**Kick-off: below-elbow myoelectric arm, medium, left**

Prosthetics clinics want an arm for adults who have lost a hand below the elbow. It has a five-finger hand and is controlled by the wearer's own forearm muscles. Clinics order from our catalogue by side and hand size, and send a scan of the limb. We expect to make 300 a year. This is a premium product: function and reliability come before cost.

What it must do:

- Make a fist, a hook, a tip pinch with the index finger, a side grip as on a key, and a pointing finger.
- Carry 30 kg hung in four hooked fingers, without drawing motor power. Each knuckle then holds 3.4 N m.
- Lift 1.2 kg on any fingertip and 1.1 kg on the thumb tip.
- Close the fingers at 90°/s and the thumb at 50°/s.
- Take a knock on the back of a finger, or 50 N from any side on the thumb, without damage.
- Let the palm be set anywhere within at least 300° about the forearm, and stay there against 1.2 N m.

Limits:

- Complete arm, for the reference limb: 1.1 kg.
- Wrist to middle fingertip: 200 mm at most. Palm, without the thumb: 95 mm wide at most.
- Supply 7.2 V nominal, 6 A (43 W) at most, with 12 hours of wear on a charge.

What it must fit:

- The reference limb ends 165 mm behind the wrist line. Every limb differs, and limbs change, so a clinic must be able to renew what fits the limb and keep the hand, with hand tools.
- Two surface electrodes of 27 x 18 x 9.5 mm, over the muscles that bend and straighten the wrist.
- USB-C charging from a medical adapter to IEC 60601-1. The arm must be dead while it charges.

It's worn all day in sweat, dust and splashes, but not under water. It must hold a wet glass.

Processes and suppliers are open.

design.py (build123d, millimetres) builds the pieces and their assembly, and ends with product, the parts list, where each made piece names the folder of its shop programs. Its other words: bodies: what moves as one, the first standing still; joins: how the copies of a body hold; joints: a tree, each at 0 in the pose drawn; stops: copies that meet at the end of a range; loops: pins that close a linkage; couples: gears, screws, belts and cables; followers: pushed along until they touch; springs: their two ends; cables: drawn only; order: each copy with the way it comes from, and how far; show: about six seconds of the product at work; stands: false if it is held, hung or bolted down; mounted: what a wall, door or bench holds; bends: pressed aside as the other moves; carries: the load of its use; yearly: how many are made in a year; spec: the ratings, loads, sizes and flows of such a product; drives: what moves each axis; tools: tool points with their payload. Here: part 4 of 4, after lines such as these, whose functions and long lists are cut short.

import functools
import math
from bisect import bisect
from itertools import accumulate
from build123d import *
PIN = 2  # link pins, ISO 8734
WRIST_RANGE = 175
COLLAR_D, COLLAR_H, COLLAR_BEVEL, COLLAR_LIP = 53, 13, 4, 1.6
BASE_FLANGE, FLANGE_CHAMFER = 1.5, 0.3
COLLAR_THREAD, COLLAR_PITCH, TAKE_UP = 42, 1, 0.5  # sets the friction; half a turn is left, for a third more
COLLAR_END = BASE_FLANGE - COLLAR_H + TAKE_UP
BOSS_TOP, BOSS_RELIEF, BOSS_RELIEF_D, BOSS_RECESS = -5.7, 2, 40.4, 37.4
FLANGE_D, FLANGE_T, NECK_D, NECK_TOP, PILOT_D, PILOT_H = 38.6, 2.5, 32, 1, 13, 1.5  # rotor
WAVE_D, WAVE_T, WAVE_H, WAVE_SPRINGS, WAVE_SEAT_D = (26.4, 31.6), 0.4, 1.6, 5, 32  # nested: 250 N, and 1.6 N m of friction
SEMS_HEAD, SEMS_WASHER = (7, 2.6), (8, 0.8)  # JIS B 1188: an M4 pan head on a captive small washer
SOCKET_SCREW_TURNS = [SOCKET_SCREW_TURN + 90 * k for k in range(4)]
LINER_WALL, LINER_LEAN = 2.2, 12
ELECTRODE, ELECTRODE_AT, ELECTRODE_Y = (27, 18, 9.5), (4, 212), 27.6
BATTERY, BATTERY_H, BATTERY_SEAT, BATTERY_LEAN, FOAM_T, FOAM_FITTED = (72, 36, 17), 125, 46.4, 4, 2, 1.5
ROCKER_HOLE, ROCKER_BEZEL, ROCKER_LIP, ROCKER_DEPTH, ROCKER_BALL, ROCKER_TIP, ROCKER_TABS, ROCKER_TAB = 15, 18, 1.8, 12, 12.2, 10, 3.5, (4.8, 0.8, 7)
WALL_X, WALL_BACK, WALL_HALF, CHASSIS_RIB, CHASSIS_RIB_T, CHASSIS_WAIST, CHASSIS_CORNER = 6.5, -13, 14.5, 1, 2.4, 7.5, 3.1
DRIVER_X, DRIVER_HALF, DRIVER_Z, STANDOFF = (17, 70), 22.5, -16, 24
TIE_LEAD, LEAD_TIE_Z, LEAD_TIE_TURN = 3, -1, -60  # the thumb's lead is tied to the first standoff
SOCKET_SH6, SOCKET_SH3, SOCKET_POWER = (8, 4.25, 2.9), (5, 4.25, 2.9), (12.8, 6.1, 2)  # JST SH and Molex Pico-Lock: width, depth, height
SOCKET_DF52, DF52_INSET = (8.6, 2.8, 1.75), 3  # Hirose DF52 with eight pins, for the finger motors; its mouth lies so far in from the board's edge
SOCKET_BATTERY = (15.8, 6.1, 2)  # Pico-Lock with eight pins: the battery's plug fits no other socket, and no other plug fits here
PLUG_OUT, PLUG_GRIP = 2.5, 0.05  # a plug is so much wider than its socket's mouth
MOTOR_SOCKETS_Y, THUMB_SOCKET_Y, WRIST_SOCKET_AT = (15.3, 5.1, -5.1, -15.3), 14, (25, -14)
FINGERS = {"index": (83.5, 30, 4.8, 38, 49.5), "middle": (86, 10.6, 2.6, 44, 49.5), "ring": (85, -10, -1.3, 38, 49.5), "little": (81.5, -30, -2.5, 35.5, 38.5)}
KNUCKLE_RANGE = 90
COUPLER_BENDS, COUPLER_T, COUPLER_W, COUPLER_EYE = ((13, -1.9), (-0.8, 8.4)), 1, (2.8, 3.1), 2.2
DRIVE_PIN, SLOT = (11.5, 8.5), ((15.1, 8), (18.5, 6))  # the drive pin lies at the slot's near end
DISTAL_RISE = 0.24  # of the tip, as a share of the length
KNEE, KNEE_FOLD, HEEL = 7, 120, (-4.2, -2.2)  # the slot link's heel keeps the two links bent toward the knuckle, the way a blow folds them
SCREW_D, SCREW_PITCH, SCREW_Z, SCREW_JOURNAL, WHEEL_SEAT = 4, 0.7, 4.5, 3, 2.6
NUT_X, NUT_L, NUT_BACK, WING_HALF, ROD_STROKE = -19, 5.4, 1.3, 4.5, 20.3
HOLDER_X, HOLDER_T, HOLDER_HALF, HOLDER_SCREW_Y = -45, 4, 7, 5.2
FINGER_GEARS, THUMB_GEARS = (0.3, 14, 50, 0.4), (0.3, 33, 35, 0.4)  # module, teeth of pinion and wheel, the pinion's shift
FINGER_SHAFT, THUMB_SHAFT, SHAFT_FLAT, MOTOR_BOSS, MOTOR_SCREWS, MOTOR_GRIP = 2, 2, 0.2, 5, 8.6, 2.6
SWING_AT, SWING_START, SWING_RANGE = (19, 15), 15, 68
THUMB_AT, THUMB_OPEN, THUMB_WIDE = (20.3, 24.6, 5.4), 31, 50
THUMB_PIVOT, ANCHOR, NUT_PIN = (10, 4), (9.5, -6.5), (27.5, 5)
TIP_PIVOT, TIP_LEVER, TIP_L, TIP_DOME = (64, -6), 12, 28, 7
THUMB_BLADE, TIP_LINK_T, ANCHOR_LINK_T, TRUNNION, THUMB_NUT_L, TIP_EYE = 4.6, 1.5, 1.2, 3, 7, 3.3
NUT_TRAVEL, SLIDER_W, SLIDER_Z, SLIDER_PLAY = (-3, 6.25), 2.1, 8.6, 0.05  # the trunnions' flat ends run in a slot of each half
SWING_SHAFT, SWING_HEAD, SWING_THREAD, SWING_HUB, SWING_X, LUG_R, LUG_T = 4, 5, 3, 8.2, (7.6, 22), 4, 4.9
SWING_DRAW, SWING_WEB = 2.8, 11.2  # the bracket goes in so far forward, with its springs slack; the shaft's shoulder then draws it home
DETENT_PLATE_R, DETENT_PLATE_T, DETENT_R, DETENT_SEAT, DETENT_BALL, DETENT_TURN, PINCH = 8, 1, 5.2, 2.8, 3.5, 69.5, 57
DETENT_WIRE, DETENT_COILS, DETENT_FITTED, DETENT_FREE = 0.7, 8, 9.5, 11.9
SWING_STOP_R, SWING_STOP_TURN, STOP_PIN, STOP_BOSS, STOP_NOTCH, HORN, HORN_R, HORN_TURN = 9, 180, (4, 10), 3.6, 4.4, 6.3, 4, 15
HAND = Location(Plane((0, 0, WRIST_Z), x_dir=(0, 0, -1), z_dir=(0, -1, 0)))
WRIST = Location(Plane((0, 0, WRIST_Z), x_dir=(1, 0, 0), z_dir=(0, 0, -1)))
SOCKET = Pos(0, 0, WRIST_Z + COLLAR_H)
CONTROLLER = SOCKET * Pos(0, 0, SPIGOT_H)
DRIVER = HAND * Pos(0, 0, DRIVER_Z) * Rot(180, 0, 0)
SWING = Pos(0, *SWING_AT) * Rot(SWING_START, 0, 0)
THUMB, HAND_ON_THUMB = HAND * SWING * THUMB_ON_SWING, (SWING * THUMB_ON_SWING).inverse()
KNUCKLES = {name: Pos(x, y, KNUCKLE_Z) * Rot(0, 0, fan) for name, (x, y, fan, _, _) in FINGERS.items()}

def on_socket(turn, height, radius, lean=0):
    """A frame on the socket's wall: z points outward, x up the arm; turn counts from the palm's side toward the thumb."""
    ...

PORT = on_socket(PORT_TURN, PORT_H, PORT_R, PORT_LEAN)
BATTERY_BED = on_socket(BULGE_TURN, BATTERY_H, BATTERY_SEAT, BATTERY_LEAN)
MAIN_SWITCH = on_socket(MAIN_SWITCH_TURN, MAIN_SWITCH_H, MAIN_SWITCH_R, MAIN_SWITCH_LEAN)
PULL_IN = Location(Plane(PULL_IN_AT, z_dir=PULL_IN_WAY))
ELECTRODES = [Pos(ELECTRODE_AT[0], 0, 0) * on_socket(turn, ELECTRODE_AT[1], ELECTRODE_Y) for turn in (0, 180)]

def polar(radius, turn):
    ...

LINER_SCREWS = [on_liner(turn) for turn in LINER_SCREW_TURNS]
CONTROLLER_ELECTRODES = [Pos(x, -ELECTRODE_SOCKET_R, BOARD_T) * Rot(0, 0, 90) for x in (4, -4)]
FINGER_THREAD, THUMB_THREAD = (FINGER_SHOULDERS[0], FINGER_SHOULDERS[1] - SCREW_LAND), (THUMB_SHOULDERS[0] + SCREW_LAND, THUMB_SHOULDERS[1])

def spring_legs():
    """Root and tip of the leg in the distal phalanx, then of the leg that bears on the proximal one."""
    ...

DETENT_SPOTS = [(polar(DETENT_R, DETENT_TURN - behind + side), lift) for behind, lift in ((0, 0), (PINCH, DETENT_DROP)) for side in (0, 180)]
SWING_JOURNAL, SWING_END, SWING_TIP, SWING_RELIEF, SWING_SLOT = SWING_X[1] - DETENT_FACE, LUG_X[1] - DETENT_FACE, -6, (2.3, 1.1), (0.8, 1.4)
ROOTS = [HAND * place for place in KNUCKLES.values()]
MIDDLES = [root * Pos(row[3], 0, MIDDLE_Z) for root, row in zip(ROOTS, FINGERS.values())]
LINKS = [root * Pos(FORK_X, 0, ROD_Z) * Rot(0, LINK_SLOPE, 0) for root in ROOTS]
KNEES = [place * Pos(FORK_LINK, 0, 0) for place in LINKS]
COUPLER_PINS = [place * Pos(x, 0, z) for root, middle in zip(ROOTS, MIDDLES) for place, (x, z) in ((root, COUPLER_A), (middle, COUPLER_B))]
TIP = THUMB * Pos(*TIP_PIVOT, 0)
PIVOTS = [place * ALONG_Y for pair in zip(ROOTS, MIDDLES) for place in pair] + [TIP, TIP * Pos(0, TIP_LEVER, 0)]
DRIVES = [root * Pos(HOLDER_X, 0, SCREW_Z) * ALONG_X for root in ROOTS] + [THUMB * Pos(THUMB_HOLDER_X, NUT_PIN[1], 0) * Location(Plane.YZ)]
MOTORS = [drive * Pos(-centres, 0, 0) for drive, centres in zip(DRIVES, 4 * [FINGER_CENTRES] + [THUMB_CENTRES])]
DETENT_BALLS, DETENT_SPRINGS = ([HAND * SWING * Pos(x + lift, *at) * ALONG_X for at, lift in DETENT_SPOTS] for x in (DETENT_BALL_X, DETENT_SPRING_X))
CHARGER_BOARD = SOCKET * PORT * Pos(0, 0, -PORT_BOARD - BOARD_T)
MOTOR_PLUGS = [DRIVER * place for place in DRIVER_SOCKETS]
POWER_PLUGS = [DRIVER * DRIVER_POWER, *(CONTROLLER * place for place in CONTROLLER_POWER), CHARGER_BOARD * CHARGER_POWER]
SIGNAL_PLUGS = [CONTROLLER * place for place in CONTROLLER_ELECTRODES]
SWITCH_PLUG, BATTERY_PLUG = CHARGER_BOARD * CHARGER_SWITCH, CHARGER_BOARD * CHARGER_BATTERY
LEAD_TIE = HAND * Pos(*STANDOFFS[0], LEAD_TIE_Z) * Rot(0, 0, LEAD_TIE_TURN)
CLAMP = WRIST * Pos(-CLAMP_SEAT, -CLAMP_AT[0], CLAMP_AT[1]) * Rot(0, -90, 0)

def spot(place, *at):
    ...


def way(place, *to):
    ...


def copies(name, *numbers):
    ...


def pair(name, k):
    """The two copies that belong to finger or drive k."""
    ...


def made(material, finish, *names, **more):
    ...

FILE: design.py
def bought(what, *names, **more):
    return {name: {"bought": what, **more} for name in names}


def hardened_pin(d, length, *names):
    return bought(f"hardened dowel pin {d} m6 x {length}, stainless C1, ISO 8734", *names, material="hardened stainless steel, 52 HRC", finish="ground steel",
                  grams=round(7.7e-3 * math.pi / 4 * d * d * length, 2))


def thread(male, d, pitch, start, end):
    return {"male": male, "d": d, "pitch": pitch, "from": list(start), "to": list(end)}


def put(names, place, *to, travel=30):
    return {"put": [names] if isinstance(names, str) else names, "from": way(place, *to), "travel": travel}


def put_along(name, place, *moves):
    """moves: from its place outward, in that frame."""
    return {"put": [name], "path": [[round(a - b, 3) for a, b in zip(spot(place, *move), spot(place, 0, 0, 0))] for move in moves]}


def group(name, first, *steps):
    return {"group": name, "steps": [{"put": [first]}, *steps]}


def bearing(n):
    return [f"Bearing outer ring-{n}", f"Bearing inner ring-{n}"]


def thrust_bearing(n):
    return [f"Thrust bearing race-{n}", f"Thrust bearing runner-{n}"]


ALUMINIUM, HARD_ALUMINIUM, BRASS, STAINLESS, STAINLESS_SHEET = "aluminium 6061-T6", "aluminium 7075-T6", "brass C360", "stainless steel 303", "stainless steel 304"
BRONZE, PIN_STEEL, SPRING_STEEL = "phosphor bronze", "stainless steel 420", "stainless spring steel 301"
ANODISED, RUBBER_BLACK, SHELL_BLACK = "#26272a anodised aluminium", "#2a2b2d rubber", "#222326 plastic"
MOTOR_THREADS = [thread(False, 1.6, 0.35, (0, y, 0), (0, y, 3)) for y in (-MOTOR_SCREWS / 2, MOTOR_SCREWS / 2)]
FINGER_MOTOR = "coreless DC gear motor 12 x 26 with one-stage 6:1 high-speed planetary gearbox and Hall encoder, 7.2 V, 6900 rpm at no load, 24 mN m short-time at 2.9 A, 25 mN m at 3 A peak"
THUMB_MOTOR = "coreless DC gear motor 12 x 37 with two-stage 11:1 planetary gearbox and Hall encoder, 7.2 V, 900 rpm, 48 mN m short-time, 62 mN m at 1 A peak"
THRUST_BEARING = "miniature thrust ball bearing F3-8M, 3 x 8 x 3.5, 930 N static"
ROCKER_SWITCH = "snap-in rocker switch for a 15 mm hole, one pole, 3 A 250 V"
USB_SOCKET = "USB Type-C receptacle, vertical, 16 pins, 5 V 3 A"
PIECES = {
    **made("PA12", "#0b0b0d gloss paint", "Outer socket"),
    **made("PA12", "#2b2828 plastic", "Inner socket", "Pull-in tube"),
    **made("PA12", SHELL_BLACK, "Palm shell", "Back cover", "Port bezel"),
    **made("foam", "black foam", "Battery foam"),
    **made("silicone", RUBBER_BLACK, "Glove", "Thumb bellows", "Thumb sleeve", "Button", "Finger pad", "Little finger pad", "Thumb pad"),
    **made("FR4", "green plastic", "Driver board", "Controller board", "Charging board"),
    **made(ALUMINIUM, ANODISED, "Socket bush", "Motor holder", "Distal phalanx", "Little distal phalanx", "Thumb front half", "Thumb back half", "Thumb motor holder", "Thumb bearing block", "Thumb tip"),
    **made(HARD_ALUMINIUM, ANODISED, "Wrist base", threads=[thread(True, COLLAR_THREAD, COLLAR_PITCH, (0, 0, BOSS_TOP), (0, 0, BASE_FLANGE - COLLAR_H + BOSS_RELIEF))]),
    **made(ALUMINIUM, ANODISED, "Wrist collar", threads=[thread(False, COLLAR_THREAD, COLLAR_PITCH, (0, 0, COLLAR_END), (0, 0, -COLLAR_LIP - 2.5))]),

    **made(HARD_ALUMINIUM, ANODISED, "Chassis", threads=[thread(False, SWING_THREAD, 0.5, (WALL_X, *SWING_AT), (NECK_TOP, *SWING_AT))]),
    **made(HARD_ALUMINIUM, ANODISED, "Wrist rotor", "Knuckle base", "Proximal phalanx", "Middle proximal phalanx", "Little proximal phalanx", "Fork link", "Slot link",
           "Thumb bracket", "Tip link", "Anchor link"),
    **made(BRASS, "brass", "Finger wheel", "Thumb wheel"),
    **made(BRASS, "brass", "Nut rod", threads=[thread(False, SCREW_D, SCREW_PITCH, (NUT_X - NUT_L, 0, SCREW_Z), (NUT_X, 0, SCREW_Z))]),
    **made(BRONZE, "bronze", "Thumb nut", threads=[thread(False, SCREW_D, SCREW_PITCH, (-THUMB_NUT_L / 2, 0, 0), (THUMB_NUT_L / 2, 0, 0))]),
    **made(STAINLESS, "stainless steel", "Finger lead screw", threads=[thread(True, SCREW_D, SCREW_PITCH, *((0, 0, z) for z in FINGER_THREAD))]),
    **made(STAINLESS, "stainless steel", "Thumb lead screw", threads=[thread(True, SCREW_D, SCREW_PITCH, *((0, 0, z) for z in THUMB_THREAD))]),
    **made(STAINLESS, "stainless steel", "Finger pinion", "Thumb pinion"),
    **made(PIN_STEEL, "stainless steel", "Pivot pin", "Knuckle pin", "Detent plate"),
    **made(PIN_STEEL, "stainless steel", "Thumb pivot pin", "Anchor pin", folder="thumb_pin"),
    **made(PIN_STEEL, "stainless steel", "Swing shaft", threads=[thread(True, SWING_THREAD, 0.5, (0, 0, -SWING_RELIEF[1]), (0, 0, SWING_TIP))]),
    **made(SPRING_STEEL, "stainless steel", "Detent spring"),
    **made(STAINLESS_SHEET, "stainless steel", "Thrust washer"),
    **made(STAINLESS_SHEET, "blackened steel", "Knuckle tie"),
    **made(SPRING_STEEL, "stainless steel", "Coupling link", "Middle coupling link", "Little coupling link"),
    **made("acetal (POM)", "black plastic", "Friction washer", "Cable bush"),
    **made(SPRING_STEEL, "#4b3b33 stainless steel", "Return spring", flexible=True),
    **bought(FINGER_MOTOR, "Finger motor", finish="steel", material="steel", grams=17, threads=MOTOR_THREADS),
    **bought(FINGER_MOTOR, "Finger motor shaft", finish="steel", material="steel", grams=0.4),
    **bought(THUMB_MOTOR, "Thumb gearmotor", finish="steel", material="steel", grams=23.5, threads=MOTOR_THREADS),
    **bought(THUMB_MOTOR, "Thumb gearmotor shaft", finish="steel", material="steel", grams=0.4),
    **bought("lithium-polymer pack 2S 7.4 V 2200 mAh 8 A with protection board and thermistor, in a hard sleeve 72 x 36 x 17", "Battery", finish="blue plastic", material="plastic", grams=92),
    **bought("myoelectric surface electrode with amplifier, 27 x 18 x 9.5, 3.3 V", "Electrode", finish="grey plastic", material="plastic", grams=4.5),
    **bought(USB_SOCKET, "USB socket", finish="stainless steel", material="stainless steel", grams=0.6),
    **bought(USB_SOCKET, "USB socket insert", finish="black plastic", material="plastic", grams=0.2),
    **bought("tactile switch B3U-1000P, 12 V 50 mA", "Switch", finish="black plastic", material="plastic", grams=0.03),
    **bought(ROCKER_SWITCH, "Main switch", finish="black plastic", material="PA6", grams=2.5),
    **bought(ROCKER_SWITCH, "Main switch rocker", finish="black plastic", material="PC", grams=0.6),
    **bought("cable tie 2.5 x 100, nylon, 80 N", "Cable tie", finish="black plastic", material="PA6", grams=0.3, flexible=True),
    **bought("Hirose DF52 header DF52-8S-0.8H, 8 pins, 1.5 A each", "Motor socket", finish="black plastic", material="plastic", grams=0.1),
    **bought("Hirose DF52 plug DF52-8P-0.8C, 8 pins, 1.5 A each", "Motor plug", finish="white plastic", material="plastic", grams=0.05),
    **bought("JST SH header SM06B-SRSS-TB, 6 pins, 1 A", "Thumb motor socket", finish="white plastic", material="plastic", grams=0.15),
    **bought("JST SH plug SHR-06V-S, 6 pins, 1 A", "Thumb motor plug", finish="white plastic", material="plastic", grams=0.1),
    **bought("JST SH header SM03B-SRSS-TB, 3 pins, 1 A", "Electrode socket", "Switch socket", finish="white plastic", material="plastic", grams=0.1),
    **bought("JST SH plug SHR-03V-S, 3 pins, 1 A", "Electrode plug", "Switch plug", finish="white plastic", material="plastic", grams=0.05),
    **bought("Molex Pico-Lock header 504050-0691, 6 pins, 3 A each", "Power socket", finish="black plastic", material="plastic", grams=0.3),
    **bought("Molex Pico-Lock plug 504051-0601, 6 pins, 3 A each", "Power plug", finish="black plastic", material="plastic", grams=0.2),
    **bought("Molex Pico-Lock header 504050-0891, 8 pins, 3 A each", "Battery socket", finish="black plastic", material="plastic", grams=0.4),
    **bought("Molex Pico-Lock plug 504051-0801, 8 pins, 3 A each", "Battery plug", finish="black plastic", material="plastic", grams=0.25),
    **bought("wrapped composite bush 16 x 18 x 10", "Wrist bush", finish="steel", material="steel", grams=4),
    **bought("wave spring washer for bearing 6201, 31.6 x 26.4 x 0.4, 50 N", "Wave spring", finish="stainless steel", material=SPRING_STEEL, grams=0.74, flexible=True),
    **bought("male-female hexagon standoff M2 x 24 + 3, 4 across flats, nylon", "Standoff", finish="white plastic", material="PA6", grams=0.4,
             threads=[thread(True, 2, 0.4, (0, 0, 0), (0, 0, -3)), thread(False, 2, 0.4, (0, 0, STANDOFF), (0, 0, STANDOFF - 5))]),
    **bought("BEARING 683", "Bearing outer ring", "Bearing inner ring"),
    **bought("ORING 13x1.5", "Wrist seal"),
    **bought(THRUST_BEARING, "Thrust bearing race", finish="ground steel", material="bearing steel 100Cr6", grams=0.3),
    **bought(THRUST_BEARING, "Thrust bearing runner", finish="ground steel", material="bearing steel 100Cr6", grams=0.55),
    **bought("oiled sintered bronze bush 2 x 5 x 2, ISO 2795", "Nose bush", finish="bronze", material="sintered bronze", grams=0.22),
    **bought("round spacer M3 x 6, bore 3.2, outside 6, nylon", "Spring arbor", finish="black plastic", material="PA6", grams=0.14),
    **bought("BALL 3.5", "Detent ball"),
    **bought("INSERT M3x4", "Socket insert"),
    **bought("ISO10642 M3x8", "Inner socket screw", finish="blackened steel"),
    **bought("cross-recessed pan head screw M4 x 10 with captive small washer 8 x 0.8, JIS B 1188, stainless", "Socket screw", finish="stainless steel", material=STAINLESS_SHEET,
             grams=1.7, threads=[thread(True, 4, 0.7, (0, 0, 0), (0, 0, SEMS_WASHER[1] - 10))]),
    **bought("ISO4762 M3x8", "Rotor screw"),
    **bought("ISO4762 M2x10", "Collar screw"),
    **bought("ISO7045 M2x4", "Pivot screw", finish="stainless steel"),
    **bought("ISO7045 M2x5", "Controller screw", "Shell screw", "Driver board screw"),
    **bought("ISO7045 M2x8", "Cover screw"),
    **bought("ISO7045 M1.6x4", "Thumb side screw", finish="stainless steel"),
    **bought("ISO7045 M1.6x5", "Motor screw", finish="stainless steel"),
    **bought("shim ring 3 x 6 x 0.5, DIN 988, steel", "Thumb shim", finish="steel", material="steel", grams=0.08),
    **bought("ISO10642 M2x6", "Knuckle screw", "Thumb root screw"),
    **bought("ISO10642 M2x8", "Holder screw"),
    **bought("TAPPING 1.7x8", "Cheek screw", "Tie screw", finish="stainless steel"),
    **bought("TAPPING 2x5", "Charging board screw"),
    **bought("TAPPING 2x8", "Port screw", finish="stainless steel"),
    **hardened_pin(PIN, 5, "Link pin"),
    **hardened_pin(PIN, 6, "Fork pin"),
    **hardened_pin(PIN, 8, "Coupling pin"),
    **hardened_pin(*STOP_PIN, "Swing stop pin"),
    **hardened_pin(PIN, 12, "Drive pin"),
}

# Each finger's own copies: proximal phalanx, coupling links, distal phalanx, pad
FINGER_COPIES = {"index": ("Proximal phalanx-1", pair("Coupling link", 1), "Distal phalanx-1", "Finger pad-1"),
                 "middle": ("Middle proximal phalanx-1", pair("Middle coupling link", 1), "Distal phalanx-2", "Finger pad-2"),
                 "ring": ("Proximal phalanx-2", pair("Coupling link", 2), "Distal phalanx-3", "Finger pad-3"),
                 "little": ("Little proximal phalanx-1", pair("Little coupling link", 1), "Little distal phalanx-1", "Little finger pad-1")}
EIGHT, FOUR = range(1, 9), range(1, 5)
DETENT_NUMBERS = range(1, len(DETENT_SPOTS) + 1)
# Springs and washers that lie between two bodies are listed with one of them
bodies = {
    "socket": ["Outer socket-1"],
    "rocker": ["Main switch rocker-1"],
    "hand": ["Wrist rotor-1", "Cable bush-1", "Wrist seal-1", "Chassis-1", "Palm shell-1", "Back cover-1", "Knuckle tie-1", "Button-1", "Glove-1", "Driver board-1",
             "Switch-1", "Power socket-1", "Power plug-1", "Cable tie-1", "Swing shaft-1", "Detent plate-1", "Swing stop pin-1", *copies("Shell screw", 1, 2, 3),
             *(c for name in ("Cover screw", "Cheek screw", "Tie screw") for c in pair(name, 1)),
             *(c for name in ("Rotor screw", "Standoff", "Driver board screw", "Knuckle base", "Motor holder", "Finger motor", "Bearing outer ring", "Thrust bearing race", "Nose bush")
               for c in copies(name, *FOUR)),
             *(c for name in ("Motor socket", "Motor plug") for c in copies(name, *FOUR)), "Thumb motor socket-1", "Thumb motor plug-1",
             *(c for name in ("Knuckle screw", "Holder screw", "Motor screw") for c in copies(name, *EIGHT))],
    "bellows": ["Thumb bellows-1"],
    "thumb base": ["Thumb bracket-1", *pair("Thumb pivot pin", 1), *pair("Anchor pin", 1), *copies("Detent spring", *DETENT_NUMBERS)],
    **{f"ball {n}": [f"Detent ball-{n}"] for n in DETENT_NUMBERS},
    "thumb": ["Thumb front half-1", "Thumb back half-1", "Thumb motor holder-1", "Thumb bearing block-1", "Thumb gearmotor-1", "Thumb sleeve-1", "Pivot pin-6", "Pivot screw-9",
              *pair("Thumb root screw", 1), *pair("Thumb side screw", 1), *pair("Motor screw", 5), "Bearing outer ring-5", *pair("Thrust bearing race", 3), "Nose bush-5"],
    "thumb rotor": ["Thumb gearmotor shaft-1", "Thumb pinion-1"],
    "thumb screw": ["Thumb lead screw-1", "Thumb wheel-1", "Bearing inner ring-5", *pair("Thrust bearing runner", 3), "Thumb shim-1"],
    "thumb nut": ["Thumb nut-1"],
    "anchor links": pair("Anchor link", 1),
    "front tip link": ["Tip link-1", "Pivot pin-7", "Pivot screw-10"],
    "back tip link": ["Tip link-2"],
    "thumb tip": ["Thumb tip-1", "Thumb pad-1"],
}
# Screws in metal are set with thread locker. Gears, lead screws, rails and pivots are greased. Cores are primed for their pads.
# A finger's rear bearing is bonded into its holder while the screw is held against its thrust bearing: no end play is left, and it takes none of the pull.
# The electrodes, the pull-in tube and the seam between the sockets' rims are bedded in a silicone that peels, which keeps sweat out of the forearm.
# The glove's band and the sleeve are stretched on, and the glove's studs are pressed home by thumb.
# With silicone adhesive, the bellows' foot is bonded all round the thumb's window, to the glove and to the chassis's lug, and its mouth to the sleeve
joins = [["Battery foam-1", "Outer socket-1", "glue"], ["Battery-1", "Outer socket-1", "snap"], ["Main switch-1", "Outer socket-1", "snap"],
         ["Pull-in tube-1", "Inner socket-1", "glue"], ["Pull-in tube-1", "Outer socket-1", "glue"],
         *([c, "Outer socket-1", "glue"] for c in copies("Socket bush", *FOUR)),
         *([c, "Inner socket-1", "glue"] for c in pair("Electrode", 1)), *([c, "Inner socket-1", "press"] for c in copies("Socket insert", 1, 2, 3)),
         ["Wrist bush-1", "Wrist base-1", "press"], ["Cable bush-1", "Wrist rotor-1", "press"], ["Swing stop pin-1", "Chassis-1", "press"], ["Cable tie-1", "Standoff-1", "tie"],
         *([c, "Thumb bracket-1", "press"] for c in pair("Thumb pivot pin", 1) + pair("Anchor pin", 1)),
         ["Pivot pin-6", "Thumb front half-1", "press"], ["Pivot pin-7", "Tip link-1", "press"],
         ["Thumb pinion-1", "Thumb gearmotor shaft-1", "glue"], ["Thumb wheel-1", "Thumb lead screw-1", "press"], ["Thumb pad-1", "Thumb tip-1", "overmould"],
         *(["Glove-1", c, "snap"] for c in ("Palm shell-1", "Back cover-1")), *(["Thumb bellows-1", c, "glue"] for c in ("Glove-1", "Chassis-1", "Thumb sleeve-1")),
         ["Button-1", "Back cover-1", "snap"], ["Bearing inner ring-5", "Thumb lead screw-1", "press"], ["Nose bush-5", "Thumb bearing block-1", "press"]]
BOARD_PARTS = {"Driver board-1": ["Switch-1", "Power socket-1", *copies("Motor socket", *FOUR), "Thumb motor socket-1"],
               "Controller board-1": [*copies("Power socket", 2, 3), *pair("Electrode socket", 1)],
               "Charging board-1": ["USB socket-1", "Switch socket-1", "Battery socket-1", "Power socket-4"]}
joins.append(["USB socket insert-1", "USB socket-1", "crimp"])  # the shell is closed round its insert
joins += [[part, board_, "solder"] for board_, parts in BOARD_PARTS.items() for part in parts]
joins += [[f"{kind} plug-{n}", f"{kind} socket-{n}", "press"]
          for kind, count in (("Motor", 4), ("Thumb motor", 1), ("Power", 4), ("Battery", 1), ("Electrode", 2), ("Switch", 1)) for n in range(1, count + 1)]


def hinge(name, on, moves, place, axis, **more):
    return {"name": name, "type": "hinge", "on": on, "moves": moves, "at": spot(place, 0, 0, 0), "axis": way(place, *axis), **more}


def pinned(first, second, place, axis):
    return {"between": [first, second], "at": spot(place, 0, 0, 0), "axis": way(place, *axis)}


def screw_drive(digit, on, k, nut, gears, kind, n, travel):
    """Motor, gears, lead screw and nut of one digit."""
    joints.extend([hinge(f"{digit} motor", on, f"{digit} rotor", MOTORS[k], (0, 0, 1)), hinge(f"{digit} lead screw", on, f"{digit} screw", DRIVES[k], (0, 0, 1)),
                   {"name": f"{digit} feed", "type": "slide", "on": on, "moves": f"{digit} nut", "at": spot(DRIVES[k], 0, 0, 0), "axis": way(DRIVES[k], 0, 0, 1), "range": travel}])
    couples.extend([{"follows": f"{digit} lead screw", "drive": f"{digit} feed", "ratio": -360 / SCREW_PITCH, "between": [f"{kind} lead screw-{n}", nut]},
                    {"follows": f"{digit} motor", "drive": f"{digit} lead screw", "ratio": -gears[2] / gears[1], "between": [f"{kind} pinion-{n}", f"{kind} wheel-{n}"]}])


CLOSING, THUMB_CLOSING = (0, -1, 0), (0, 0, -1)
FLEXION = THUMB * Pos(*THUMB_PIVOT, 0)
TRUNNIONS = THUMB * Pos(*NUT_PIN, 0)
joints = [hinge("wrist", "socket", "hand", WRIST, (0, 0, 1), range=[-WRIST_RANGE, WRIST_RANGE], holds_by=["Friction washer-1", "Wrist rotor-1"]),
          hinge("main switch", "socket", "rocker", SOCKET * MAIN_SWITCH, (1, 0, 0), range=[0, 2 * ROCKER_TIP], holds_by=["Main switch rocker-1", "Main switch-1"]),
          hinge("thumb swing", "hand", "thumb base", HAND * SWING, (1, 0, 0), range=[0, SWING_RANGE], holds_by=["Detent ball-1", "Detent plate-1"]),
          hinge("bellows", "hand", "bellows", HAND * SWING, (1, 0, 0), range=[0, SWING_RANGE], flexes="Thumb bellows-1"),
          hinge("thumb flexion", "thumb base", "thumb", FLEXION, THUMB_CLOSING, range=[THUMB_OPEN - THUMB_WIDE, THUMB_OPEN]),
          hinge("thumb tip joint", "thumb", "thumb tip", TIP, THUMB_CLOSING)]
# The sleeve takes the bellows' bonded mouth round with it
couples = [{"follows": "bellows", "drive": "thumb swing", "ratio": 1, "between": ["Thumb bellows-1", "Thumb sleeve-1"]}]
springs, followers, finger_groups = [], [], []
tools = [{"on": "Thumb pad-1", "at": spot(TIP, TIP_L - 6, -2, 0), "payload_kg": 1.1}]
# The boot is pressed aside as the thumb moves
bends = [["Thumb sleeve-1", c] for c in ("Glove-1", "Palm shell-1", "Back cover-1", "Chassis-1", "Thumb bracket-1")]
bends += [["Thumb bellows-1", c] for c in ("Wrist collar-1", "Thumb sleeve-1", "Thumb bracket-1", "Thumb back half-1")]
for n, (ball, seat, (_, lift)) in enumerate(zip(DETENT_BALLS, DETENT_SPRINGS, DETENT_SPOTS), 1):
    joints.append({"name": f"detent {n}", "type": "slide", "on": "thumb base", "moves": f"ball {n}", "at": spot(ball, 0, 0, 0), "axis": way(ball, 0, 0, 1), "range": [round(end - lift, 2) for end in (0, 0.8)]})
    followers.append({"joint": f"detent {n}", "between": [f"Detent ball-{n}", "Detent plate-1"], "toward": -1})
    springs.append({"copy": f"Detent spring-{n}", "from": [f"ball {n}", spot(seat, 0, 0, 0)], "to": ["thumb base", spot(seat, 0, 0, DETENT_FITTED)]})
screw_drive("thumb", "thumb", 4, "Thumb nut-1", THUMB_GEARS, "Thumb", 1, list(NUT_TRAVEL))
joints += [hinge("anchor link", "thumb nut", "anchor links", TRUNNIONS, THUMB_CLOSING), *(hinge(link, "thumb nut", link, TRUNNIONS, THUMB_CLOSING) for link in ("front tip link", "back tip link"))]
loops = [pinned("anchor links", "thumb base", THUMB * Pos(*ANCHOR, 0), THUMB_CLOSING), *(pinned("front tip link", other, PIVOTS[9], THUMB_CLOSING) for other in ("thumb tip", "back tip link"))]
# Rated: 48 mN m through 33:35 and the M4 screw push the nut with 124 N, less 11 N in its slots, on an arm of 10.2: 12 N at the pad.
# The screw stands between two thrust bearings: a knock of 50 N on either side of the thumb puts 580 N on one of them
drives = [{"joint": "thumb flexion", "by": ["Thumb gearmotor-1", "Thumb gearmotor shaft-1"], "rated": 1.14, "peak": 1.47, "speed": 50}]

for k, (finger, (first, strips, core, rubber)) in enumerate(FINGER_COPIES.items(), 1):
    root, middle, drive = ROOTS[k - 1], MIDDLES[k - 1], DRIVES[k - 1]
    length, reach = FINGERS[finger][3:]
    pivot_pins = [f"Knuckle pin-{k - 1}" if k > 1 else "Pivot pin-1", f"Pivot pin-{k + 1}"]
    bodies |= {f"{finger} rotor": [f"Finger motor shaft-{k}", f"Finger pinion-{k}"],
               f"{finger} screw": [f"Finger lead screw-{k}", f"Finger wheel-{k}", f"Bearing inner ring-{k}", f"Thrust bearing runner-{k}"],
               f"{finger} nut": [f"Nut rod-{k}", f"Fork pin-{k}"],
               f"{finger} fork link": [f"Fork link-{k}"],
               f"{finger} slot link": [f"Slot link-{k}", f"Link pin-{k}", f"Drive pin-{k}"],
               f"{finger} proximal": [first, *pivot_pins, *pair("Pivot screw", k)],
               f"{finger} coupler": [*strips, *pair("Coupling pin", k)],
               f"{finger} distal": [core, rubber, f"Return spring-{k}", f"Spring arbor-{k}"]}
    joins += [[f"Finger pinion-{k}", f"Finger motor shaft-{k}", "glue"], [f"Finger wheel-{k}", f"Finger lead screw-{k}", "press"], [f"Fork pin-{k}", f"Nut rod-{k}", "press"],
              [f"Link pin-{k}", f"Slot link-{k}", "press"], [f"Drive pin-{k}", f"Slot link-{k}", "press"], [rubber, core, "overmould"],
              [f"Nose bush-{k}", f"Knuckle base-{k}", "press"], [f"Bearing inner ring-{k}", f"Finger lead screw-{k}", "press"], [f"Bearing outer ring-{k}", f"Motor holder-{k}", "glue"],
              *([c, first, "press"] for c in pivot_pins), *([pin, c, "press"] for pin in pair("Coupling pin", k) for c in strips)]
    screw_drive(finger, "hand", k - 1, f"Nut rod-{k}", FINGER_GEARS, "Finger", k, [-ROD_STROKE, 0])
    joints += [hinge(f"{finger} knuckle", "hand", f"{finger} proximal", root, CLOSING, range=[0, KNUCKLE_RANGE]),
               hinge(f"{finger} middle joint", f"{finger} proximal", f"{finger} distal", middle, CLOSING),
               hinge(f"{finger} coupling", "hand", f"{finger} coupler", COUPLER_PINS[2 * k - 2], CLOSING),
               hinge(f"{finger} drive link", f"{finger} nut", f"{finger} fork link", LINKS[k - 1], CLOSING),
               hinge(f"{finger} fold", f"{finger} fork link", f"{finger} slot link", KNEES[k - 1], CLOSING, range=[0, KNEE_FOLD])]
    loops += [pinned(f"{finger} coupler", f"{finger} distal", COUPLER_PINS[2 * k - 1], CLOSING),
              pinned(f"{finger} slot link", f"{finger} proximal", root * Pos(DRIVE_PIN[0], 0, DRIVE_PIN[1]), CLOSING)]
    (_, in_distal), (_, on_proximal) = spring_legs()
    springs.append({"copy": f"Return spring-{k}", "from": [f"{finger} proximal", spot(middle, *on_proximal)], "to": [f"{finger} distal", spot(middle, *in_distal)]})
    # Rated with the finger open, where the rod has its shortest arm
    drives.append({"joint": f"{finger} knuckle", "by": [f"Finger motor-{k}", f"Finger motor shaft-{k}"], "rated": 1.8, "peak": 1.9, "speed": 90})
    tools.append({"on": rubber, "at": spot(middle, reach - 6, 0, DISTAL_RISE * reach + 2), "payload_kg": 1.2})
    finger_groups += [
        group(f"{finger} spring", f"Return spring-{k}", put(f"Spring arbor-{k}", middle, 0, 1, 0)),
        group(f"{finger} tip", core, put(rubber, middle, 0, 0, 1), put(f"@{finger} spring", middle, -1, 0, 0)),
        group(f"{finger} base", f"Knuckle base-{k}", put(f"Nose bush-{k}", root, -1, 0, 0), put(thrust_bearing(k), root, -1, 0, 0)),
        group(f"{finger} rod", f"Nut rod-{k}", put(f"Finger lead screw-{k}", root, 1, 0, 0, travel=50), put(bearing(k), root, -1, 0, 0)),
        group(f"{finger} gearbox", f"Motor holder-{k}", put([f"Finger motor-{k}", f"Finger motor shaft-{k}"], drive, 0, 0, 1),
              put(pair("Motor screw", k), drive, 0, 0, -1), put(f"Finger pinion-{k}", drive, 0, 0, -1)),
        group(f"{finger} finger", first, put(strips, root, length + COUPLER_BENDS[1][0] - COUPLER_BENDS[0][0], 0, COUPLER_BENDS[1][1] - COUPLER_BENDS[0][1], travel=60),
              put(f"@{finger} tip", root, 1, 0, -0.15), put(f"@{finger} base", root, -1, 0, 0), put(pivot_pins + pair("Coupling pin", k), root, 0, 1, 0),
              put(pair("Pivot screw", k), root, 0, -1, 0), put(f"@{finger} rod", root, -1, 0, 0, travel=45), put(f"Slot link-{k}", root, 0, 0, 1), put(f"Drive pin-{k}", root, 0, 1, 0),
              put(f"Fork link-{k}", root, 0, 0, 1), put([f"Fork pin-{k}", f"Link pin-{k}"], root, 0, 1, 0),
              put(f"@{finger} gearbox", root, -1, 0, 0, travel=45), put(f"Finger wheel-{k}", root, -1, 0, 0))]

X, Y, Z, BACK_X, BACK_Y, BACK_Z = (1, 0, 0), (0, 1, 0), (0, 0, 1), (-1, 0, 0), (0, -1, 0), (0, 0, -1)
BATTERY_WAY = [(0, 0, -26), (240, 0, -19)]
order = [
    *finger_groups,
    group("thumb block", "Thumb bearing block-1", put("Nose bush-5", THUMB, *BACK_X)),
    group("thumb drive", "Thumb motor holder-1", put(["Thumb gearmotor-1", "Thumb gearmotor shaft-1"], THUMB, *X), put(pair("Motor screw", 5), THUMB, *BACK_X),
          put("Thumb pinion-1", THUMB, *BACK_X), put(thrust_bearing(6), THUMB, *X, travel=45), put("Thumb lead screw-1", THUMB, *X), put(bearing(5), THUMB, *BACK_X),
          put("Thumb wheel-1", THUMB, *BACK_X), put("Thumb nut-1", THUMB, *X), put("Thumb shim-1", THUMB, *X), put(thrust_bearing(5), THUMB, *X), put("@thumb block", THUMB, *X),
          put("Tip link-1", THUMB, *Z), put("Tip link-2", THUMB, *BACK_Z), put("Anchor link-1", THUMB, *Z), put("Anchor link-2", THUMB, *BACK_Z)),
    group("thumb tip", "Thumb tip-1", put("Thumb pad-1", THUMB, *BACK_Y)),
    group("thumb", "Thumb back half-1", put("@thumb drive", THUMB, *Z), put("Thumb front half-1", THUMB, *Z), put(["Thumb root screw-1", "Thumb side screw-1"], THUMB, *Z),
          put(["Thumb root screw-2", "Thumb side screw-2"], THUMB, *BACK_Z), put("@thumb tip", THUMB, *X), put(copies("Pivot pin", 6, 7), THUMB, *Z), put(pair("Pivot screw", 5), THUMB, *BACK_Z),
          put("Thumb bracket-1", THUMB, *BACK_Y, travel=50), put(["Thumb pivot pin-1", "Anchor pin-1"], THUMB, *Z), put(["Thumb pivot pin-2", "Anchor pin-2"], THUMB, *BACK_Z),
          put(copies("Detent spring", *DETENT_NUMBERS), HAND, *BACK_X), put(copies("Detent ball", *DETENT_NUMBERS), HAND, *BACK_X)),
    group("driver", "Driver board-1", put(["Switch-1", *copies("Motor socket", *FOUR)], DRIVER, *Z), put(["Power socket-1", "Thumb motor socket-1"], DRIVER, *BACK_Z)),
    group("cover", "Back cover-1", put("Button-1", HAND, *Z)),
    group("rotor", "Wrist rotor-1", put("Friction washer-1", WRIST, *Z), put("Wrist collar-1", WRIST, *Z)),
    group("base", "Wrist base-1", put("Wrist bush-1", WRIST, *Z), *(put(f"Wave spring-{k + 1}", WRIST, *Z) for k in range(WAVE_SPRINGS))),
    group("controller", "Controller board-1", put(BOARD_PARTS["Controller board-1"], CONTROLLER, *Z)),
    group("port", "Charging board-1", put(["USB socket-1", "USB socket insert-1"], CHARGER_BOARD, *Z), put(["Switch socket-1", "Battery socket-1", "Power socket-4"], CHARGER_BOARD, *BACK_Z),
          put("Port bezel-1", CHARGER_BOARD, *Z), put(pair("Charging board screw", 1), CHARGER_BOARD, *BACK_Z), put("Battery plug-1", BATTERY_PLUG, *X, travel=8),
          put("Power plug-4", POWER_PLUGS[3], *X, travel=8), put("Switch plug-1", SWITCH_PLUG, *X, travel=6)),
    group("liner", "Inner socket-1", *(put(f"Socket insert-{n}", place, *Z) for n, place in enumerate(LINER_SCREWS, 1))),
    # The leads of battery and main switch reach out of the wrist's end of the socket; the port is plugged to them there, and goes in that way
    group("socket", "Outer socket-1", put_along("Battery foam-1", SOCKET * BATTERY_BED, *BATTERY_WAY), put_along("Battery-1", SOCKET * BATTERY_BED, *BATTERY_WAY),
          put(["Main switch-1", "Main switch rocker-1"], MAIN_SWITCH, *Z), put_along("@port", SOCKET * PORT, (0, 0, -16), (-85, 0, 12)), put(pair("Port screw", 1), SOCKET * PORT, *Z),
          *(put(f"Socket bush-{n}", on_socket(turn, 0, 0), *Z) for n, turn in enumerate(SOCKET_SCREW_TURNS, 1)),
          put("@liner", SOCKET, math.tan(math.radians(LINER_LEAN)), 0, 1, travel=180), *(put(f"Inner socket screw-{n}", place, *Z) for n, place in enumerate(LINER_SCREWS, 1)),
          put("Pull-in tube-1", SOCKET * PULL_IN, *Z, travel=40), *(put_along(f"Electrode-{n}", SOCKET, (0, side * 20, 0), (25, 0, 120)) for n, side in ((1, 1), (2, -1)))),
    {"put": ["Chassis-1"]},
    put("Swing stop pin-1", HAND, *BACK_X),
    put_along("Detent plate-1", HAND, (6, 0, 0), (0, 0, 30)),
    put_along("@thumb", HAND, (SWING_DRAW, 0, 0), (0, 40, 0)),  # grease keeps the balls in their pockets
    put("Swing shaft-1", HAND, *X, travel=35),
    *(put(f"@{finger} finger", HAND, *BACK_Z, travel=40) for finger in FINGERS),
    put(copies("Knuckle screw", *EIGHT) + copies("Holder screw", *EIGHT), HAND, *Z),
    put(copies("Standoff", *FOUR), HAND, *BACK_Z),
    put("@driver", HAND, *BACK_Z),
    put(copies("Driver board screw", *FOUR), HAND, *BACK_Z),
    put([*copies("Motor plug", *FOUR), "Thumb motor plug-1"], HAND, *BACK_X, travel=5),
    put("Power plug-1", HAND, *Y, travel=6),
    {"put": ["Cable tie-1"], "in_place": "tied"},
    put("Palm shell-1", HAND, *Z, travel=40),
    put(copies("Shell screw", 1, 2, 3), HAND, *Z),
    put("@cover", HAND, *BACK_Z),
    put(pair("Cover screw", 1), HAND, *BACK_Z),
    put("Knuckle tie-1", HAND, *Z),
    put(pair("Cheek screw", 1) + pair("Tie screw", 1), HAND, *Z),
    put("Glove-1", HAND, *BACK_X, travel=80),
    put("Thumb bellows-1", THUMB, *X, travel=130),
    put("Thumb sleeve-1", THUMB, *X, travel=120),
    put("@rotor", HAND, *BACK_X),
    put(copies("Rotor screw", *FOUR), HAND, *BACK_X),
    put("Thrust washer-1", HAND, *BACK_X),
    put("Wrist seal-1", HAND, *BACK_X),
    put("Cable bush-1", HAND, *BACK_X, travel=35),
    put("@base", HAND, *BACK_X),
    put("Collar screw-1", CLAMP, *Z),
    put("@controller", CONTROLLER, *Z),
    put(copies("Controller screw", 1, 2, 3), CONTROLLER, *Z),
    *(put(f"Power plug-{n}", POWER_PLUGS[n - 1], *X, travel=6) for n in (2, 3)),
    put(pair("Electrode plug", 1), SIGNAL_PLUGS[0], *X, travel=4),
    put("@socket", SOCKET, *Z, travel=40),
    *(put(f"Socket screw-{n}", on_socket(turn, 0, 0), *Z) for n, turn in enumerate(SOCKET_SCREW_TURNS, 1)),
]


def lead(d, finish, *points):
    """points: body, frame, place and heading in that frame."""
    return {"d": d, "finish": finish, "through": [[on, spot(frame, *at), way(frame, *to)] for on, frame, at, to in points]}


def plugged(on, place, size, sense=1):
    """A lead's end at its plug: it leaves (1) or enters (-1)."""
    return on, place, (PLUG_OUT, 0, size[2] / 2), (sense, 0, 0)


def motor_lead(k, side):
    """From the encoder back along the motor, and round the board's edge."""
    y, out, under = MOTOR_SOCKETS_Y[k], side * 6, -10.8
    lane = (KNUCKLES[list(FINGERS)[k]] * Pos(HOLDER_X - HOLDER_T, out, 0)).position.Y
    return lead(FINGER_LEAD, "black rubber", ("hand", ROOTS[k], (-16.5, side * 4.3, -9), (-1, side * 0.5, -0.45)), ("hand", ROOTS[k], (-24, out, under), BACK_X),
                ("hand", ROOTS[k], (HOLDER_X - HOLDER_T + 1, out, under), BACK_X), ("hand", HAND, (24, (lane + y) / 2 + (0.9 if k == 1 else 0), -8), (-1, (y - lane) / 14, 0.8)),
                ("hand", HAND, (16, y, -4.5), BACK_X), ("hand", HAND, (9.4, y, -11.2), BACK_Z), plugged("hand", MOTOR_PLUGS[k], SOCKET_DF52, -1))


def coil(middle, radius, turns, heights):
    """Points of a lead's coil in the socket, which runs clockwise from the first turn and height to the second."""
    count = math.ceil((turns[0] - turns[1]) / 90)
    fall = (heights[1] - heights[0]) / math.radians(turns[0] - turns[1])
    along = lambda ends, i: ends[0] + (ends[1] - ends[0]) * i / count
    return [("socket", SOCKET * Pos(*middle), (*polar(radius, along(turns, i)), along(heights, i)), (*polar(radius, along(turns, i) - 90), fall)) for i in range(count + 1)]


def in_socket(*points):
    return [("socket", SOCKET, at, to) for at, to in points]

def electrode_lead(k, past, radius, first):
    """Down between the two sockets, through a service coil, and under the wrist lead's coil to its plug."""
    x = CONTROLLER_ELECTRODES[k].position.X
    return lead(SIGNAL_LEAD, "grey rubber", ("socket", SOCKET * ELECTRODES[k], (-ELECTRODE[0] / 2, 0, 6), BACK_X), *in_socket((past, BACK_Z)), *coil((-17, 0), radius, (first, -200), (122, 88)),
                *in_socket(((x / 2 - 11, 19 + x / 4, 66), BACK_Z), ((x / 2 - 10, 17 + x / 4, 30), BACK_Z), ((x - 3, 7, 20), (0.5, -1, -0.2))), plugged("socket", SIGNAL_PLUGS[k], SOCKET_SH3, -1))


def switch_wire(side):
    """From one tab of the main switch to its plug on the charging board."""
    path = (((5, 7, 78), Z), ((9, 11, 104), Z), ((19, 9, 113), (1, -0.4, 0)), ((28, 3, 102), BACK_Z), ((26, -3, 63), BACK_Z))
    return lead(SWITCH_WIRE, "red rubber", ("socket", SOCKET * MAIN_SWITCH, (0, side * ROCKER_TABS, -ROCKER_DEPTH - ROCKER_TAB[2] + 0.5), BACK_Z),
                *in_socket(*(((x, y + side * SWITCH_WIRE, z), to) for (x, y, z), to in path)), plugged("socket", SWITCH_PLUG * Pos(0, side, 0), SOCKET_SH3, -1))


FINGER_LEAD, MOTOR_LEAD, SIGNAL_LEAD, BATTERY_LEAD, WRIST_LEAD, SWITCH_WIRE = 1.9, 1.4, 1.5, 2.6, 3, 0.8
# Rails and leads:
#   5 V, 2 A: medical mains adapter (IEC 60601-1, two means of patient protection) -> USB Type-C socket -> boost charger on the charging board -> battery.
#   7.2 V (6.5 to 8.4), 6 A peak: battery (own protection and thermistor) -> battery lead -> 7 A fuse and load switch Q1 on the charging board -> supply lead
#     -> controller board -> wrist lead (4 x 0.2 mm2 and a serial pair) -> driver board.
#     The battery's plug has eight pins: three for each pole, the thermistor and the cells' tap. All six-pin power plugs have plus on 1 and 2, and minus on 5 and 6.
#     The main switch turns Q1 on, through its two wires. A plug in the USB socket holds Q1 off: electrodes and drives are dead while the arm charges.
#     The wrist lead's plug passes the rotor's bore edgewise. Its coil winds and unwinds as the wrist turns.
#     Supply and electrode leads are long enough to draw the socket 100 mm off the wrist.
#   3.3 V, 0.15 A: a regulator on each of the controller and driver boards, for radio, processor, electrodes, encoders and buzzer.
#   Index, middle, ring, little and thumb motors: a bridge of four transistors each on the driver board, with gate drivers U2 to U6 and 100 ns of dead time.
#     Each bridge has a filtered shunt, by which U1 holds the thumb's motor to 1 A, and a finger's to 2.9 A for 1 s or its peak of 3 A for 0.2 s; the screw then keeps the grip.
#     The bridges chop, and U1 holds what they draw together to the rail's 6 A. Each digit is homed slowly at its open end at 0.35 A, so that it backs off again.
#     U1 reads the battery through a divider, and warns by buzzer and radio; below 6.5 V it only opens the hand.
#     Each motor lead has four cores for its Hall encoder, which the processor U1 counts. For each pole of the motor the thumb's has one core,
#     and a finger's two of 0.08 mm2, on two pins of 1.5 A. The thumb's plug fits no finger's socket.
#     The thumb's lead has its slack in the bellows, and is tied to a standoff clear of the gears.
#   Electrodes: three-core leads to two analogue inputs of the controller. No brakes: the lead screws lock themselves.
#   The button on the back of the hand is read by U1 and, held down, pulls the gate drivers' enable line low: it brakes all drives.
cables = [
    *(motor_lead(k, side) for k, side in enumerate((-1, -1, 1, 1))),
    lead(MOTOR_LEAD, "black rubber", ("thumb", THUMB, (42, -9.4, 5.4), BACK_X), ("thumb", THUMB, (32, -9.5, 5.4), BACK_X), ("thumb", THUMB, (22, -14.6, 4.4), (-1, -0.2, -0.1)),
         ("thumb base", HAND * SWING, (33, 13, 9), (-1, -0.6, 0.2)), ("thumb base", HAND * SWING, (25, 5, 12.5), (-0.3, -1, 0.3)),
         ("hand", HAND, (23.6, 11.5, 24), (0, -0.3, -1)), ("hand", HAND, (23.6, 12, 10), (0.15, 0, -1)), ("hand", LEAD_TIE, (-TIE_LEAD, 0, 1.2), BACK_Z),
         ("hand", HAND, (20, 12.4, -6), BACK_X), ("hand", HAND, (15, 12.6, -6), BACK_X), ("hand", HAND, (10.8, 13, -10.2), (0, 0.2, -1)), plugged("hand", MOTOR_PLUGS[4], SOCKET_SH6, -1)),
    lead(WRIST_LEAD, "black rubber", plugged("hand", POWER_PLUGS[0], SOCKET_POWER), ("hand", HAND, (24, -3.5, -13.6), (-0.3, 1, 0.35)), ("hand", HAND, (17.5, 1.4, -5), (-0.8, 0.1, 0.8)),
         ("hand", HAND, (6, 0, 0), BACK_X), *in_socket(((0, 0, 15), Z), ((-5.6, -4.6, 46), (-0.3, -0.1, 1))), *coil((0, 0), 11, (150, -930), (58, 26)),
         ("socket", SOCKET, (10.5, 13.5, 21), (1, -0.5, -0.45)), plugged("socket", POWER_PLUGS[1], SOCKET_POWER, -1)),
    lead(BATTERY_LEAD, "red rubber", ("socket", SOCKET * BATTERY_BED, (-BATTERY[0] / 2, -8, -FOAM_FITTED - BATTERY[2] + 2.5), BACK_X),
         *in_socket(((19, -7, 80), (-0.6, 0.8, 0)), ((12, 0, 92), Z), ((10, 0, 126), Z), ((10.5, -9, 135), BACK_Y), ((11, -18, 126), BACK_Z)), plugged("socket", BATTERY_PLUG, SOCKET_BATTERY, -1)),
    lead(BATTERY_LEAD, "red rubber", plugged("socket", POWER_PLUGS[3], SOCKET_POWER),
         *in_socket(((1.4, -16.4, 20.6), (-1, -0.35, 0)), ((-6.6, -19.2, 29), Z), ((-4, -25, 72), Z), ((-12, -21, 81), (-1, 0.6, 0)), ((-20, -16, 72), BACK_Z), ((-15, -13, 26), BACK_Z)),
         plugged("socket", POWER_PLUGS[2], SOCKET_POWER, -1)),
    *(switch_wire(side) for side in (1, -1)),
    electrode_lead(0, (-8, -31, 160), 16, 250),
    electrode_lead(1, (12, 31, 160), 12, 370),
]


def pose(seconds, knuckles, flexion, swing, wrist):
    move = {f"{finger} knuckle": angle for finger, angle in zip(FINGERS, knuckles)}
    return {"move": move | {"thumb flexion": flexion, "thumb swing": swing, "wrist": wrist}, "seconds": seconds}


product = {
    "name": "Myoelectric below-elbow arm with five-finger hand",
    "yearly": 300,
    "pieces": PIECES,
    "bodies": bodies,
    "joins": joins,
    "joints": joints,
    "stops": [{"joint": "wrist", "at": end, "between": ["Wrist rotor-1", "Wrist base-1"]} for end in (-WRIST_RANGE, WRIST_RANGE)]
             + [{"joint": "thumb swing", "at": end, "between": ["Thumb bracket-1", "Swing stop pin-1"]} for end in (0, SWING_RANGE)]
             + [{"joint": f"{finger} knuckle", "at": 0, "between": [f"Nut rod-{k}", f"Knuckle base-{k}"]} for k, finger in enumerate(FINGERS, 1)],
    "loops": loops,
    "couples": couples,
    "springs": springs,
    "followers": followers,
    "drives": drives,
    "cables": cables,
    "order": order,
    "bends": bends,
    "tools": tools,
    # 30 kg, along the arm. In four hooked fingers they put 250 N on each thrust bearing; "loads" has that moment
    "carries": [{"on": [row[2] for row in FINGER_COPIES.values()], "newtons": 295}],
    "show": [pose(0.9, (50, 56, 60, 62), 2, 0, 0),  # hook
             pose(1.1, (0, 0, 0, 0), -14, PINCH, -60),
             pose(0.7, (38.5, 0, 0, 0), 4, PINCH, -60),  # tip pinch
             pose(0.5, (10, 0, 0, 0), -14, SWING_RANGE, -60),
             pose(0.6, (35, 38, 0, 0), 8, SWING_RANGE, -60),  # tripod pinch
             pose(0.5, (10, 12, 0, 0), -14, SWING_RANGE, -30),
             pose(1.2, (0, 60, 64, 66), -14, 0, 95),  # point
             pose(0.9, (0, 0, 0, 0), 0, 0, 0)],
    "spec": {"grams": 970, "volts": 7.2, "watts": 43, "run_hours": 12, "loads": [{"joint": f"{finger} knuckle", "newton_metres": 3.4} for finger in FINGERS]},
    "stands": False,
    "mounted": ["Inner socket-1"],  # on the wearer's limb
}
